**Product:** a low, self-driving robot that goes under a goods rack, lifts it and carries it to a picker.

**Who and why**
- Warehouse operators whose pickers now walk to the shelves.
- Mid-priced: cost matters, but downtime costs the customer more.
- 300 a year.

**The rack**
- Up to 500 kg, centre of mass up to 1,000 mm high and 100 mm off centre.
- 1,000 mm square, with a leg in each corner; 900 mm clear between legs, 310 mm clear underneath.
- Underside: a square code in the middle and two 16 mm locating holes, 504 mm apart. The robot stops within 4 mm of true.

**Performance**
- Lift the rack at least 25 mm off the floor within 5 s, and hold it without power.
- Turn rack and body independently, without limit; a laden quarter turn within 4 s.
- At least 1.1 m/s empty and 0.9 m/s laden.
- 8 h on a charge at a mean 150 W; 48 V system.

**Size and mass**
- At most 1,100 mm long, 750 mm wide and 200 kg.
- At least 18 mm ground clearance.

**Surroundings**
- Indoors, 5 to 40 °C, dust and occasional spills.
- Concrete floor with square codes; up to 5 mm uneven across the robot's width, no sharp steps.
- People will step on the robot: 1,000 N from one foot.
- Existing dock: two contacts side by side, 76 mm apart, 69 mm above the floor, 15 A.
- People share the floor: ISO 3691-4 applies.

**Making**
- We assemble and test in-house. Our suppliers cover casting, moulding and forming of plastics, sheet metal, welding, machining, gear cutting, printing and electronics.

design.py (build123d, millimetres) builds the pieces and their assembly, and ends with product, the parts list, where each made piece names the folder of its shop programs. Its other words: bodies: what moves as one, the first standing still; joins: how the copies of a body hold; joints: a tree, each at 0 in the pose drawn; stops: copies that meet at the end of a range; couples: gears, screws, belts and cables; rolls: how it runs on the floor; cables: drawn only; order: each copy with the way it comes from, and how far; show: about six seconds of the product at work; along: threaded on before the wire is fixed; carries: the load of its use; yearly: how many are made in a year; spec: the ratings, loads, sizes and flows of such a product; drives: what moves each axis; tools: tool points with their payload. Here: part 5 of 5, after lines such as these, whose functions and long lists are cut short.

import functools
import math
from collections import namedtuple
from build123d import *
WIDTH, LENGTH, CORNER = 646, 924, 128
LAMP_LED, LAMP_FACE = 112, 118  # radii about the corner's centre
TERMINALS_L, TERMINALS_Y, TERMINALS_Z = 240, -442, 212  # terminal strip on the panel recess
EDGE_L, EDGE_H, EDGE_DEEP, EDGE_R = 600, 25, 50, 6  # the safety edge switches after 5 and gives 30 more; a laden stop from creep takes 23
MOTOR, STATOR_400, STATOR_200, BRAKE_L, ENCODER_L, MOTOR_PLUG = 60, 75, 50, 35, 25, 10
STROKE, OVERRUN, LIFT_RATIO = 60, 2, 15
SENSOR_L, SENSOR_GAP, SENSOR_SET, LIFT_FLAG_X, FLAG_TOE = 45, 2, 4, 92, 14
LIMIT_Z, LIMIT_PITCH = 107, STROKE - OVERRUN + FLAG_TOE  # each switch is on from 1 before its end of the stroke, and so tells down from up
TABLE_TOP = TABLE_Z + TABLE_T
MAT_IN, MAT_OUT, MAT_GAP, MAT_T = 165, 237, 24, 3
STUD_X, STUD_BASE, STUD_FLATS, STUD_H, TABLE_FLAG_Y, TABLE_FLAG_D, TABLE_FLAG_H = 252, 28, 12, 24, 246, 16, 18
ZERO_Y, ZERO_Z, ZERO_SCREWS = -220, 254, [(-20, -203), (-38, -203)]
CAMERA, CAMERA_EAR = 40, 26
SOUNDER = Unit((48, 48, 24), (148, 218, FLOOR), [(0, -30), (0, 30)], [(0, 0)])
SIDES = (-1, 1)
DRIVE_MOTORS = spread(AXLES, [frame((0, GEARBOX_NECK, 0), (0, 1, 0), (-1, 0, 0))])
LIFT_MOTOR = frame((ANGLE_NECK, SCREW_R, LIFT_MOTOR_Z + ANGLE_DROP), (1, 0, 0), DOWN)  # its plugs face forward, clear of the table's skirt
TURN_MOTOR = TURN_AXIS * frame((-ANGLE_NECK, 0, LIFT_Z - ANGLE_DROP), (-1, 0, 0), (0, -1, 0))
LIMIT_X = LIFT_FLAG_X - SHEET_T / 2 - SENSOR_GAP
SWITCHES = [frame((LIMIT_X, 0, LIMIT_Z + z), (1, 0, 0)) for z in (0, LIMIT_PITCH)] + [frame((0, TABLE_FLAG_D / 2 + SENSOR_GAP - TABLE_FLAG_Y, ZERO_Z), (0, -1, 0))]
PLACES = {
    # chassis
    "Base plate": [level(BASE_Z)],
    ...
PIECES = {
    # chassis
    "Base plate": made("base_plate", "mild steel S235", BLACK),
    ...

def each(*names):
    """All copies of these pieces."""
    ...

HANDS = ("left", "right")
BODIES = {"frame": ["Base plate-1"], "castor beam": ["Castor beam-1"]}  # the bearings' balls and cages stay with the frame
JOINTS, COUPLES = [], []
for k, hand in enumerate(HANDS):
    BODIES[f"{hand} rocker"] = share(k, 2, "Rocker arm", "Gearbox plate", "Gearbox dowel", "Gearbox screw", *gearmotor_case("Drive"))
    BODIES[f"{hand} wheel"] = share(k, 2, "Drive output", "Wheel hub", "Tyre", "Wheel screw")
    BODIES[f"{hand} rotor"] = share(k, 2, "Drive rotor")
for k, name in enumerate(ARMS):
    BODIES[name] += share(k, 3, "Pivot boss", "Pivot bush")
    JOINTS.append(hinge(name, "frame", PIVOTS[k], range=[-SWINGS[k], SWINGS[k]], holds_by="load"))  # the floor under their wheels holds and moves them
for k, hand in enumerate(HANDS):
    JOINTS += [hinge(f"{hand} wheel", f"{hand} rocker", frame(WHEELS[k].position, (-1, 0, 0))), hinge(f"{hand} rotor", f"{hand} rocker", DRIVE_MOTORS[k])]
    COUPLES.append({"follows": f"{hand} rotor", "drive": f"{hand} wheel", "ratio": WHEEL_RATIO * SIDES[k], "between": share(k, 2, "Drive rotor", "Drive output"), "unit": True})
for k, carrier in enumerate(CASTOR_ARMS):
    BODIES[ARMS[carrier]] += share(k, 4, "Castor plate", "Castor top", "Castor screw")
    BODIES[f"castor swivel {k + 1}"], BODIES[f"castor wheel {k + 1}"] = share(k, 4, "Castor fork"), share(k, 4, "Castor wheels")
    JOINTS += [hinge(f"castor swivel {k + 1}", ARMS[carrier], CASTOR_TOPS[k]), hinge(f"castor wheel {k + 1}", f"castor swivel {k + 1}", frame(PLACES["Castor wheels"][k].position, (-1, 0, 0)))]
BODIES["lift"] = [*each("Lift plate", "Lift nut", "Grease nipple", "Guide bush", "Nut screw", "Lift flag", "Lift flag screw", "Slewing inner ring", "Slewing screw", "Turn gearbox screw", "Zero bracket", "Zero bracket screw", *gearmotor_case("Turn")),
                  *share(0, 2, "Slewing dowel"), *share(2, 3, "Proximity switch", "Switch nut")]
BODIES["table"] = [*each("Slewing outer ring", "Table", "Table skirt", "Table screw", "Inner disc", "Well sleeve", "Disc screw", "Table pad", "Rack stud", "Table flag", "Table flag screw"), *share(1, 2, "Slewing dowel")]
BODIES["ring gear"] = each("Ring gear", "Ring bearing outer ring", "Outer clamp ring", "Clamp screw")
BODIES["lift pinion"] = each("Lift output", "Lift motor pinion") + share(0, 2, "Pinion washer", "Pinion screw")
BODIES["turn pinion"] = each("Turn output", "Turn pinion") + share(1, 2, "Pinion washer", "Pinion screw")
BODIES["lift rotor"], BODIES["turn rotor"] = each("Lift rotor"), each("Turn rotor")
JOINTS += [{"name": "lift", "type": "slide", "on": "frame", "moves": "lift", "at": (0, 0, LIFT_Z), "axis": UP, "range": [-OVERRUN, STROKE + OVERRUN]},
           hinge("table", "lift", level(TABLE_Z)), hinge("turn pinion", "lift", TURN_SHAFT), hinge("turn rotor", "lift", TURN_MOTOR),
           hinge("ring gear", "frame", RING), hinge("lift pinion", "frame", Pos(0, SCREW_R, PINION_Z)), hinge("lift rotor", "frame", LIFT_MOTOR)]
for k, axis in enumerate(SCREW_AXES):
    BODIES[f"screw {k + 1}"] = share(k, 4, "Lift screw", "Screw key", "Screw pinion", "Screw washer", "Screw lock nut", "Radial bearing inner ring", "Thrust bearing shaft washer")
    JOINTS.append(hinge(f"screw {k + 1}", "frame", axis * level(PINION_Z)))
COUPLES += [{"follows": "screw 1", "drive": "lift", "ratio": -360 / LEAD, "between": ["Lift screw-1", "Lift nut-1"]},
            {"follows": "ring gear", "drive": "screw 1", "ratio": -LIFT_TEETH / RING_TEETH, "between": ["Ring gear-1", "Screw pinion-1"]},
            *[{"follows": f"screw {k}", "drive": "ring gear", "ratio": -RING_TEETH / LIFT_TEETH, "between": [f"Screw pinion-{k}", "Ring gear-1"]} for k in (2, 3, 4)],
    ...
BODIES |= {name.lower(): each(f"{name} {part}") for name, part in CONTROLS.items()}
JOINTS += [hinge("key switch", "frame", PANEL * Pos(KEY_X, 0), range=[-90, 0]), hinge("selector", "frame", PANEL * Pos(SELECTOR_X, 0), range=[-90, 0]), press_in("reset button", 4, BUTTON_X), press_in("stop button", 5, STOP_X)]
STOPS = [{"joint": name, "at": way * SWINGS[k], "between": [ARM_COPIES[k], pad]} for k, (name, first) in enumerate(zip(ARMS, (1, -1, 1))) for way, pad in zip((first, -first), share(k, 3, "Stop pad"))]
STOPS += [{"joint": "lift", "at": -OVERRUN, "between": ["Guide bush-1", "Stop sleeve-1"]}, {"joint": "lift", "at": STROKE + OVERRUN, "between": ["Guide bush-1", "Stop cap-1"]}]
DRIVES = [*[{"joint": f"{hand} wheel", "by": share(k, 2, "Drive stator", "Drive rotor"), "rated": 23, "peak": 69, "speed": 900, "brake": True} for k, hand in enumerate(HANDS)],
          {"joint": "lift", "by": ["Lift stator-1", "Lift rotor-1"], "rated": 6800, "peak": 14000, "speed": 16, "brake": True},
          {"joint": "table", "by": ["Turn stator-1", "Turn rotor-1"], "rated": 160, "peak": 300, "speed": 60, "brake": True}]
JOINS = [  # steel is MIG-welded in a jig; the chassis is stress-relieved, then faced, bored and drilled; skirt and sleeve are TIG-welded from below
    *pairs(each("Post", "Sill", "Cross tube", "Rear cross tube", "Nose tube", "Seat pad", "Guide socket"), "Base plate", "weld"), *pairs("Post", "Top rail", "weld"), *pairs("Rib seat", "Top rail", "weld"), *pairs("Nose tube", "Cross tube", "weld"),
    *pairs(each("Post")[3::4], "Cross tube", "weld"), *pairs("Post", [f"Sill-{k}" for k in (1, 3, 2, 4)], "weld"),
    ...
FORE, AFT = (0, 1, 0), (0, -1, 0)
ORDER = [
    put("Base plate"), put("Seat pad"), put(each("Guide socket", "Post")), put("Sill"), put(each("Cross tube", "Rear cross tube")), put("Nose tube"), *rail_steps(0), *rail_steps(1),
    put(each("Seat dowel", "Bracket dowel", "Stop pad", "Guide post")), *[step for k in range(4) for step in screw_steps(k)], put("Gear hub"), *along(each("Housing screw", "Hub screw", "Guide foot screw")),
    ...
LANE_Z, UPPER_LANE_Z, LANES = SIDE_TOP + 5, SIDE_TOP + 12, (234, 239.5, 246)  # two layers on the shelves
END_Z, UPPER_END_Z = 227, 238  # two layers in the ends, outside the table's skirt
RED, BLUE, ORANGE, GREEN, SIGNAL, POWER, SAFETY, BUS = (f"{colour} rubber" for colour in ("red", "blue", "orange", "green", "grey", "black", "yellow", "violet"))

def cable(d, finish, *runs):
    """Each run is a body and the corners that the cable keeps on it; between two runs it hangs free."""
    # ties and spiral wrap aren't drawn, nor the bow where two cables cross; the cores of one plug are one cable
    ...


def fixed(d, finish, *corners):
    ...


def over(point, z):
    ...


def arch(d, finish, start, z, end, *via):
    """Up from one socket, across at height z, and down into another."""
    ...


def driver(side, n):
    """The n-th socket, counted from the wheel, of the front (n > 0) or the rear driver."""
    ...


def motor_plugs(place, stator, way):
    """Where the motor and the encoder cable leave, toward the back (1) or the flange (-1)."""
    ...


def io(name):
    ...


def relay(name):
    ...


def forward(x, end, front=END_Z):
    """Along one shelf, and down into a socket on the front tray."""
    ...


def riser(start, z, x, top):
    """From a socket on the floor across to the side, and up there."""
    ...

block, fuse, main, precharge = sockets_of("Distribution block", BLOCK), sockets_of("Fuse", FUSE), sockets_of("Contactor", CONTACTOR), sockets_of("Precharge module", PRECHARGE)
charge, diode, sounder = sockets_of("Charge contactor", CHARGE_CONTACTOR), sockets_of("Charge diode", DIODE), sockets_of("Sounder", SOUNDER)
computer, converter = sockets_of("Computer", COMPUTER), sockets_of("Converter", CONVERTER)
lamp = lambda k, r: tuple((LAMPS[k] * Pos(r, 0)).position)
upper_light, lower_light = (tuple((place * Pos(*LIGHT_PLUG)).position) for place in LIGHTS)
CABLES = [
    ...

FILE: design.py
    arch(4, GREEN, driver(-1, 7), 244, relay("left speed"), (-100, relay("left speed")[1])), arch(4, GREEN, driver(1, 7), 236, relay("right speed")),
    fixed(3, POWER, tuple((PLACES["Aerial"][0] * Pos(-50, 0, -2)).position), over(computer(5), 250), computer(5)),
    fixed(3.5, SIGNAL, sounder(0), over(sounder(0), 100), (SOUNDER.at[0], 256, 100), (SOUNDER.at[0], 256, 198), (io("sounder")[0], 256, 198), over(io("sounder"), 198), io("sounder")),
    # camera well: the leads drop inside the sleeve, and cross the gears 85 above them
    fixed(5, BLUE, (-4, CAMERA / 2, 226), (-4, 38, 226), (-4, 38, 188), (-92, 190, 185), (-98, 270, 185), (-98, 270, 224), over(computer(0), 224), computer(0)),
    fixed(5, BLUE, (-14, CAMERA / 2, 180), (-14, 42, 180), (-108, 190, 178), (-114, 270, 178), (-114, 270, 224), over(computer(1), 224), computer(1)),
    fixed(3.5, SIGNAL, upper_light, over(upper_light, 200), (upper_light[0], 60, 200), (-66, 170, 200), (-66, 250, 200), over(io("upper light"), 200), io("upper light")),
    fixed(3.5, SIGNAL, lower_light, over(lower_light, 170), (lower_light[0], 50, 170), (-74, 170, 194), (-74, 250, 194), over(io("lower light"), 194), io("lower light")),
    fixed(3.5, SAFETY, (LIMIT_X - SENSOR_L, 0, LIMIT_Z), (31, 0, LIMIT_Z), *[(x, y, 170) for x, y in ((31, 0), (31, 70), (-54, 160), (-54, 244), (84, 268))],
          (84, 268, 220), over(relay("lower limit"), 220), relay("lower limit")),
    fixed(3.5, SAFETY, *[(x, y, LIMIT_Z + LIMIT_PITCH) for x, y in ((LIMIT_X - SENSOR_L, 0), (32, 0), (32, 75), (-44, 160), (-44, 250), (76, 274))],
          (76, 274, 220), over(relay("upper limit"), 220), relay("upper limit")),
    # zero switch: a loop takes up the lift's stroke
    cable(3.5, POWER, ("lift", [(0, SWITCHES[2].position.Y + SENSOR_L, ZERO_Z), (0, -177, ZERO_Z), (-60, -177, ZERO_Z), (-80, -190, 241), (-122, -230, 241), (-122, -230, 170)]),
          ("frame", [(-200, -230, 190), (-200, -230, 222), (4 - LANES[0], -190, 222), (4 - LANES[0], -160, LANE_Z), *forward(4 - LANES[0], io("zero"), END_Z - 5)]))]
for k, side in enumerate(SIDES):
    CABLES += [fixed(8, POWER, *riser(block(1 + k), 146, side * 184, 216), over(driver(side, -8), 216), driver(side, -8)),
               arch(8, POWER, driver(side, -1), LANE_Z, driver(side, 1)), arch(5, BUS, driver(side, -2), UPPER_LANE_Z, driver(side, 2)),
               arch(4, SAFETY, driver(side, -3), UPPER_LANE_Z, driver(side, 3), (side * 268, -160), (side * 268, 160)),
               arch(5, BUS, driver(side, 8), 249, io(f"{HANDS[k]} bus")),
               fixed(3.5, SIGNAL, lamp(k, LAMP_LED), lamp(k, 85), over(lamp(k, 85), 240), (side * 95, TERMINALS_Y, 240), (side * 95, TERMINALS_Y, TERMINALS_Z + 14)),
               fixed(3.5, SIGNAL, lamp(k + 2, LAMP_LED), lamp(k + 2, 85), over(lamp(k + 2, 85), 242), over(io(f"{HANDS[k]} lamp"), 242), io(f"{HANDS[k]} lamp"))]
    for plug, (d, finish, n, x, y) in zip(motor_plugs(DRIVE_MOTORS[k], STATOR_400, -1), ((7, ORANGE, 4, side * 224, 125), (6, GREEN, 5, side * 204, 145))):  # a loop takes up the rocker's swing
        end = driver(side, n)
        CABLES.append(cable(d, finish, (f"{HANDS[k]} rocker", [plug, (plug[0], y + 10, plug[2])]), ("frame", [(x, y, UPPER_LANE_Z), (x, y + 25, UPPER_LANE_Z), over(end, UPPER_LANE_Z), end])))
LIFT_PLUGS = motor_plugs(LIFT_MOTOR, STATOR_400, 1)
LIFT_TAILS = ([(235, 195, 215), (185, *LIFT_PLUGS[0][1:]), LIFT_PLUGS[0]], [(243, 210, 215), (205, LIFT_PLUGS[1][1], 215), (205, *LIFT_PLUGS[1][1:]), LIFT_PLUGS[1]])
for tail, turn_plug, (d, finish, n, x, z) in zip(LIFT_TAILS, motor_plugs(TURN_MOTOR, STATOR_200, 1), ((7, ORANGE, -4, 235, UPPER_LANE_Z), (6, GREEN, -5, 243, 215))):
    start, end = driver(1, n), driver(-1, n)
    CABLES += [fixed(d, finish, start, over(start, z), (x, -165, z), (x, -140, UPPER_LANE_Z), (x, 143, UPPER_LANE_Z), (x, 168, 215), *tail),
               cable(d, finish, ("lift", [turn_plug, (-132, turn_plug[1] - 6, turn_plug[2]), (-132, turn_plug[1] - 6, 162)]),  # a loop takes up the lift's stroke
                     ("frame", [(-208, end[1], 178), (-208, end[1], 213), over(end, 213), end]))]

PAYLOAD = 500
product = {
    "name": "Under-rack lifting robot with turntable",
    "yearly": 300,
    "pieces": PIECES,
    "bodies": BODIES,
    "joins": JOINS,
    "joints": JOINTS,
    "stops": STOPS,
    "couples": COUPLES,
    "drives": DRIVES,
    "tools": [{"on": "Table-1", "at": (0, 0, TABLE_TOP + MAT_T), "payload_kg": PAYLOAD}],
    "rolls": {"along": FORE, "wheels": [["left wheel", "Tyre-1"], ["right wheel", "Tyre-2"], *[[f"castor wheel {k}", f"Castor wheels-{k}"] for k in (1, 2, 3, 4)]]},
    "carries": [{"on": each("Table pad"), "newtons": PAYLOAD * 9.81}],
    "cables": CABLES,
    "order": ORDER,
    "show": [{"move": {"roll": 400}, "seconds": 1.2}, {"move": {"lift": STROKE}, "seconds": 1.5}, {"move": {"table": 90}, "seconds": 1.5},
             {"move": {"roll": 0}, "seconds": 1.2}, {"move": {"lift": 0}, "seconds": 1.2}],
    "spec": {"size": [LENGTH + EDGE_DEEP, WIDTH, TABLE_TOP + STUD_H], "grams": 150000, "volts": 48, "watts": 150, "run_hours": 8},
}
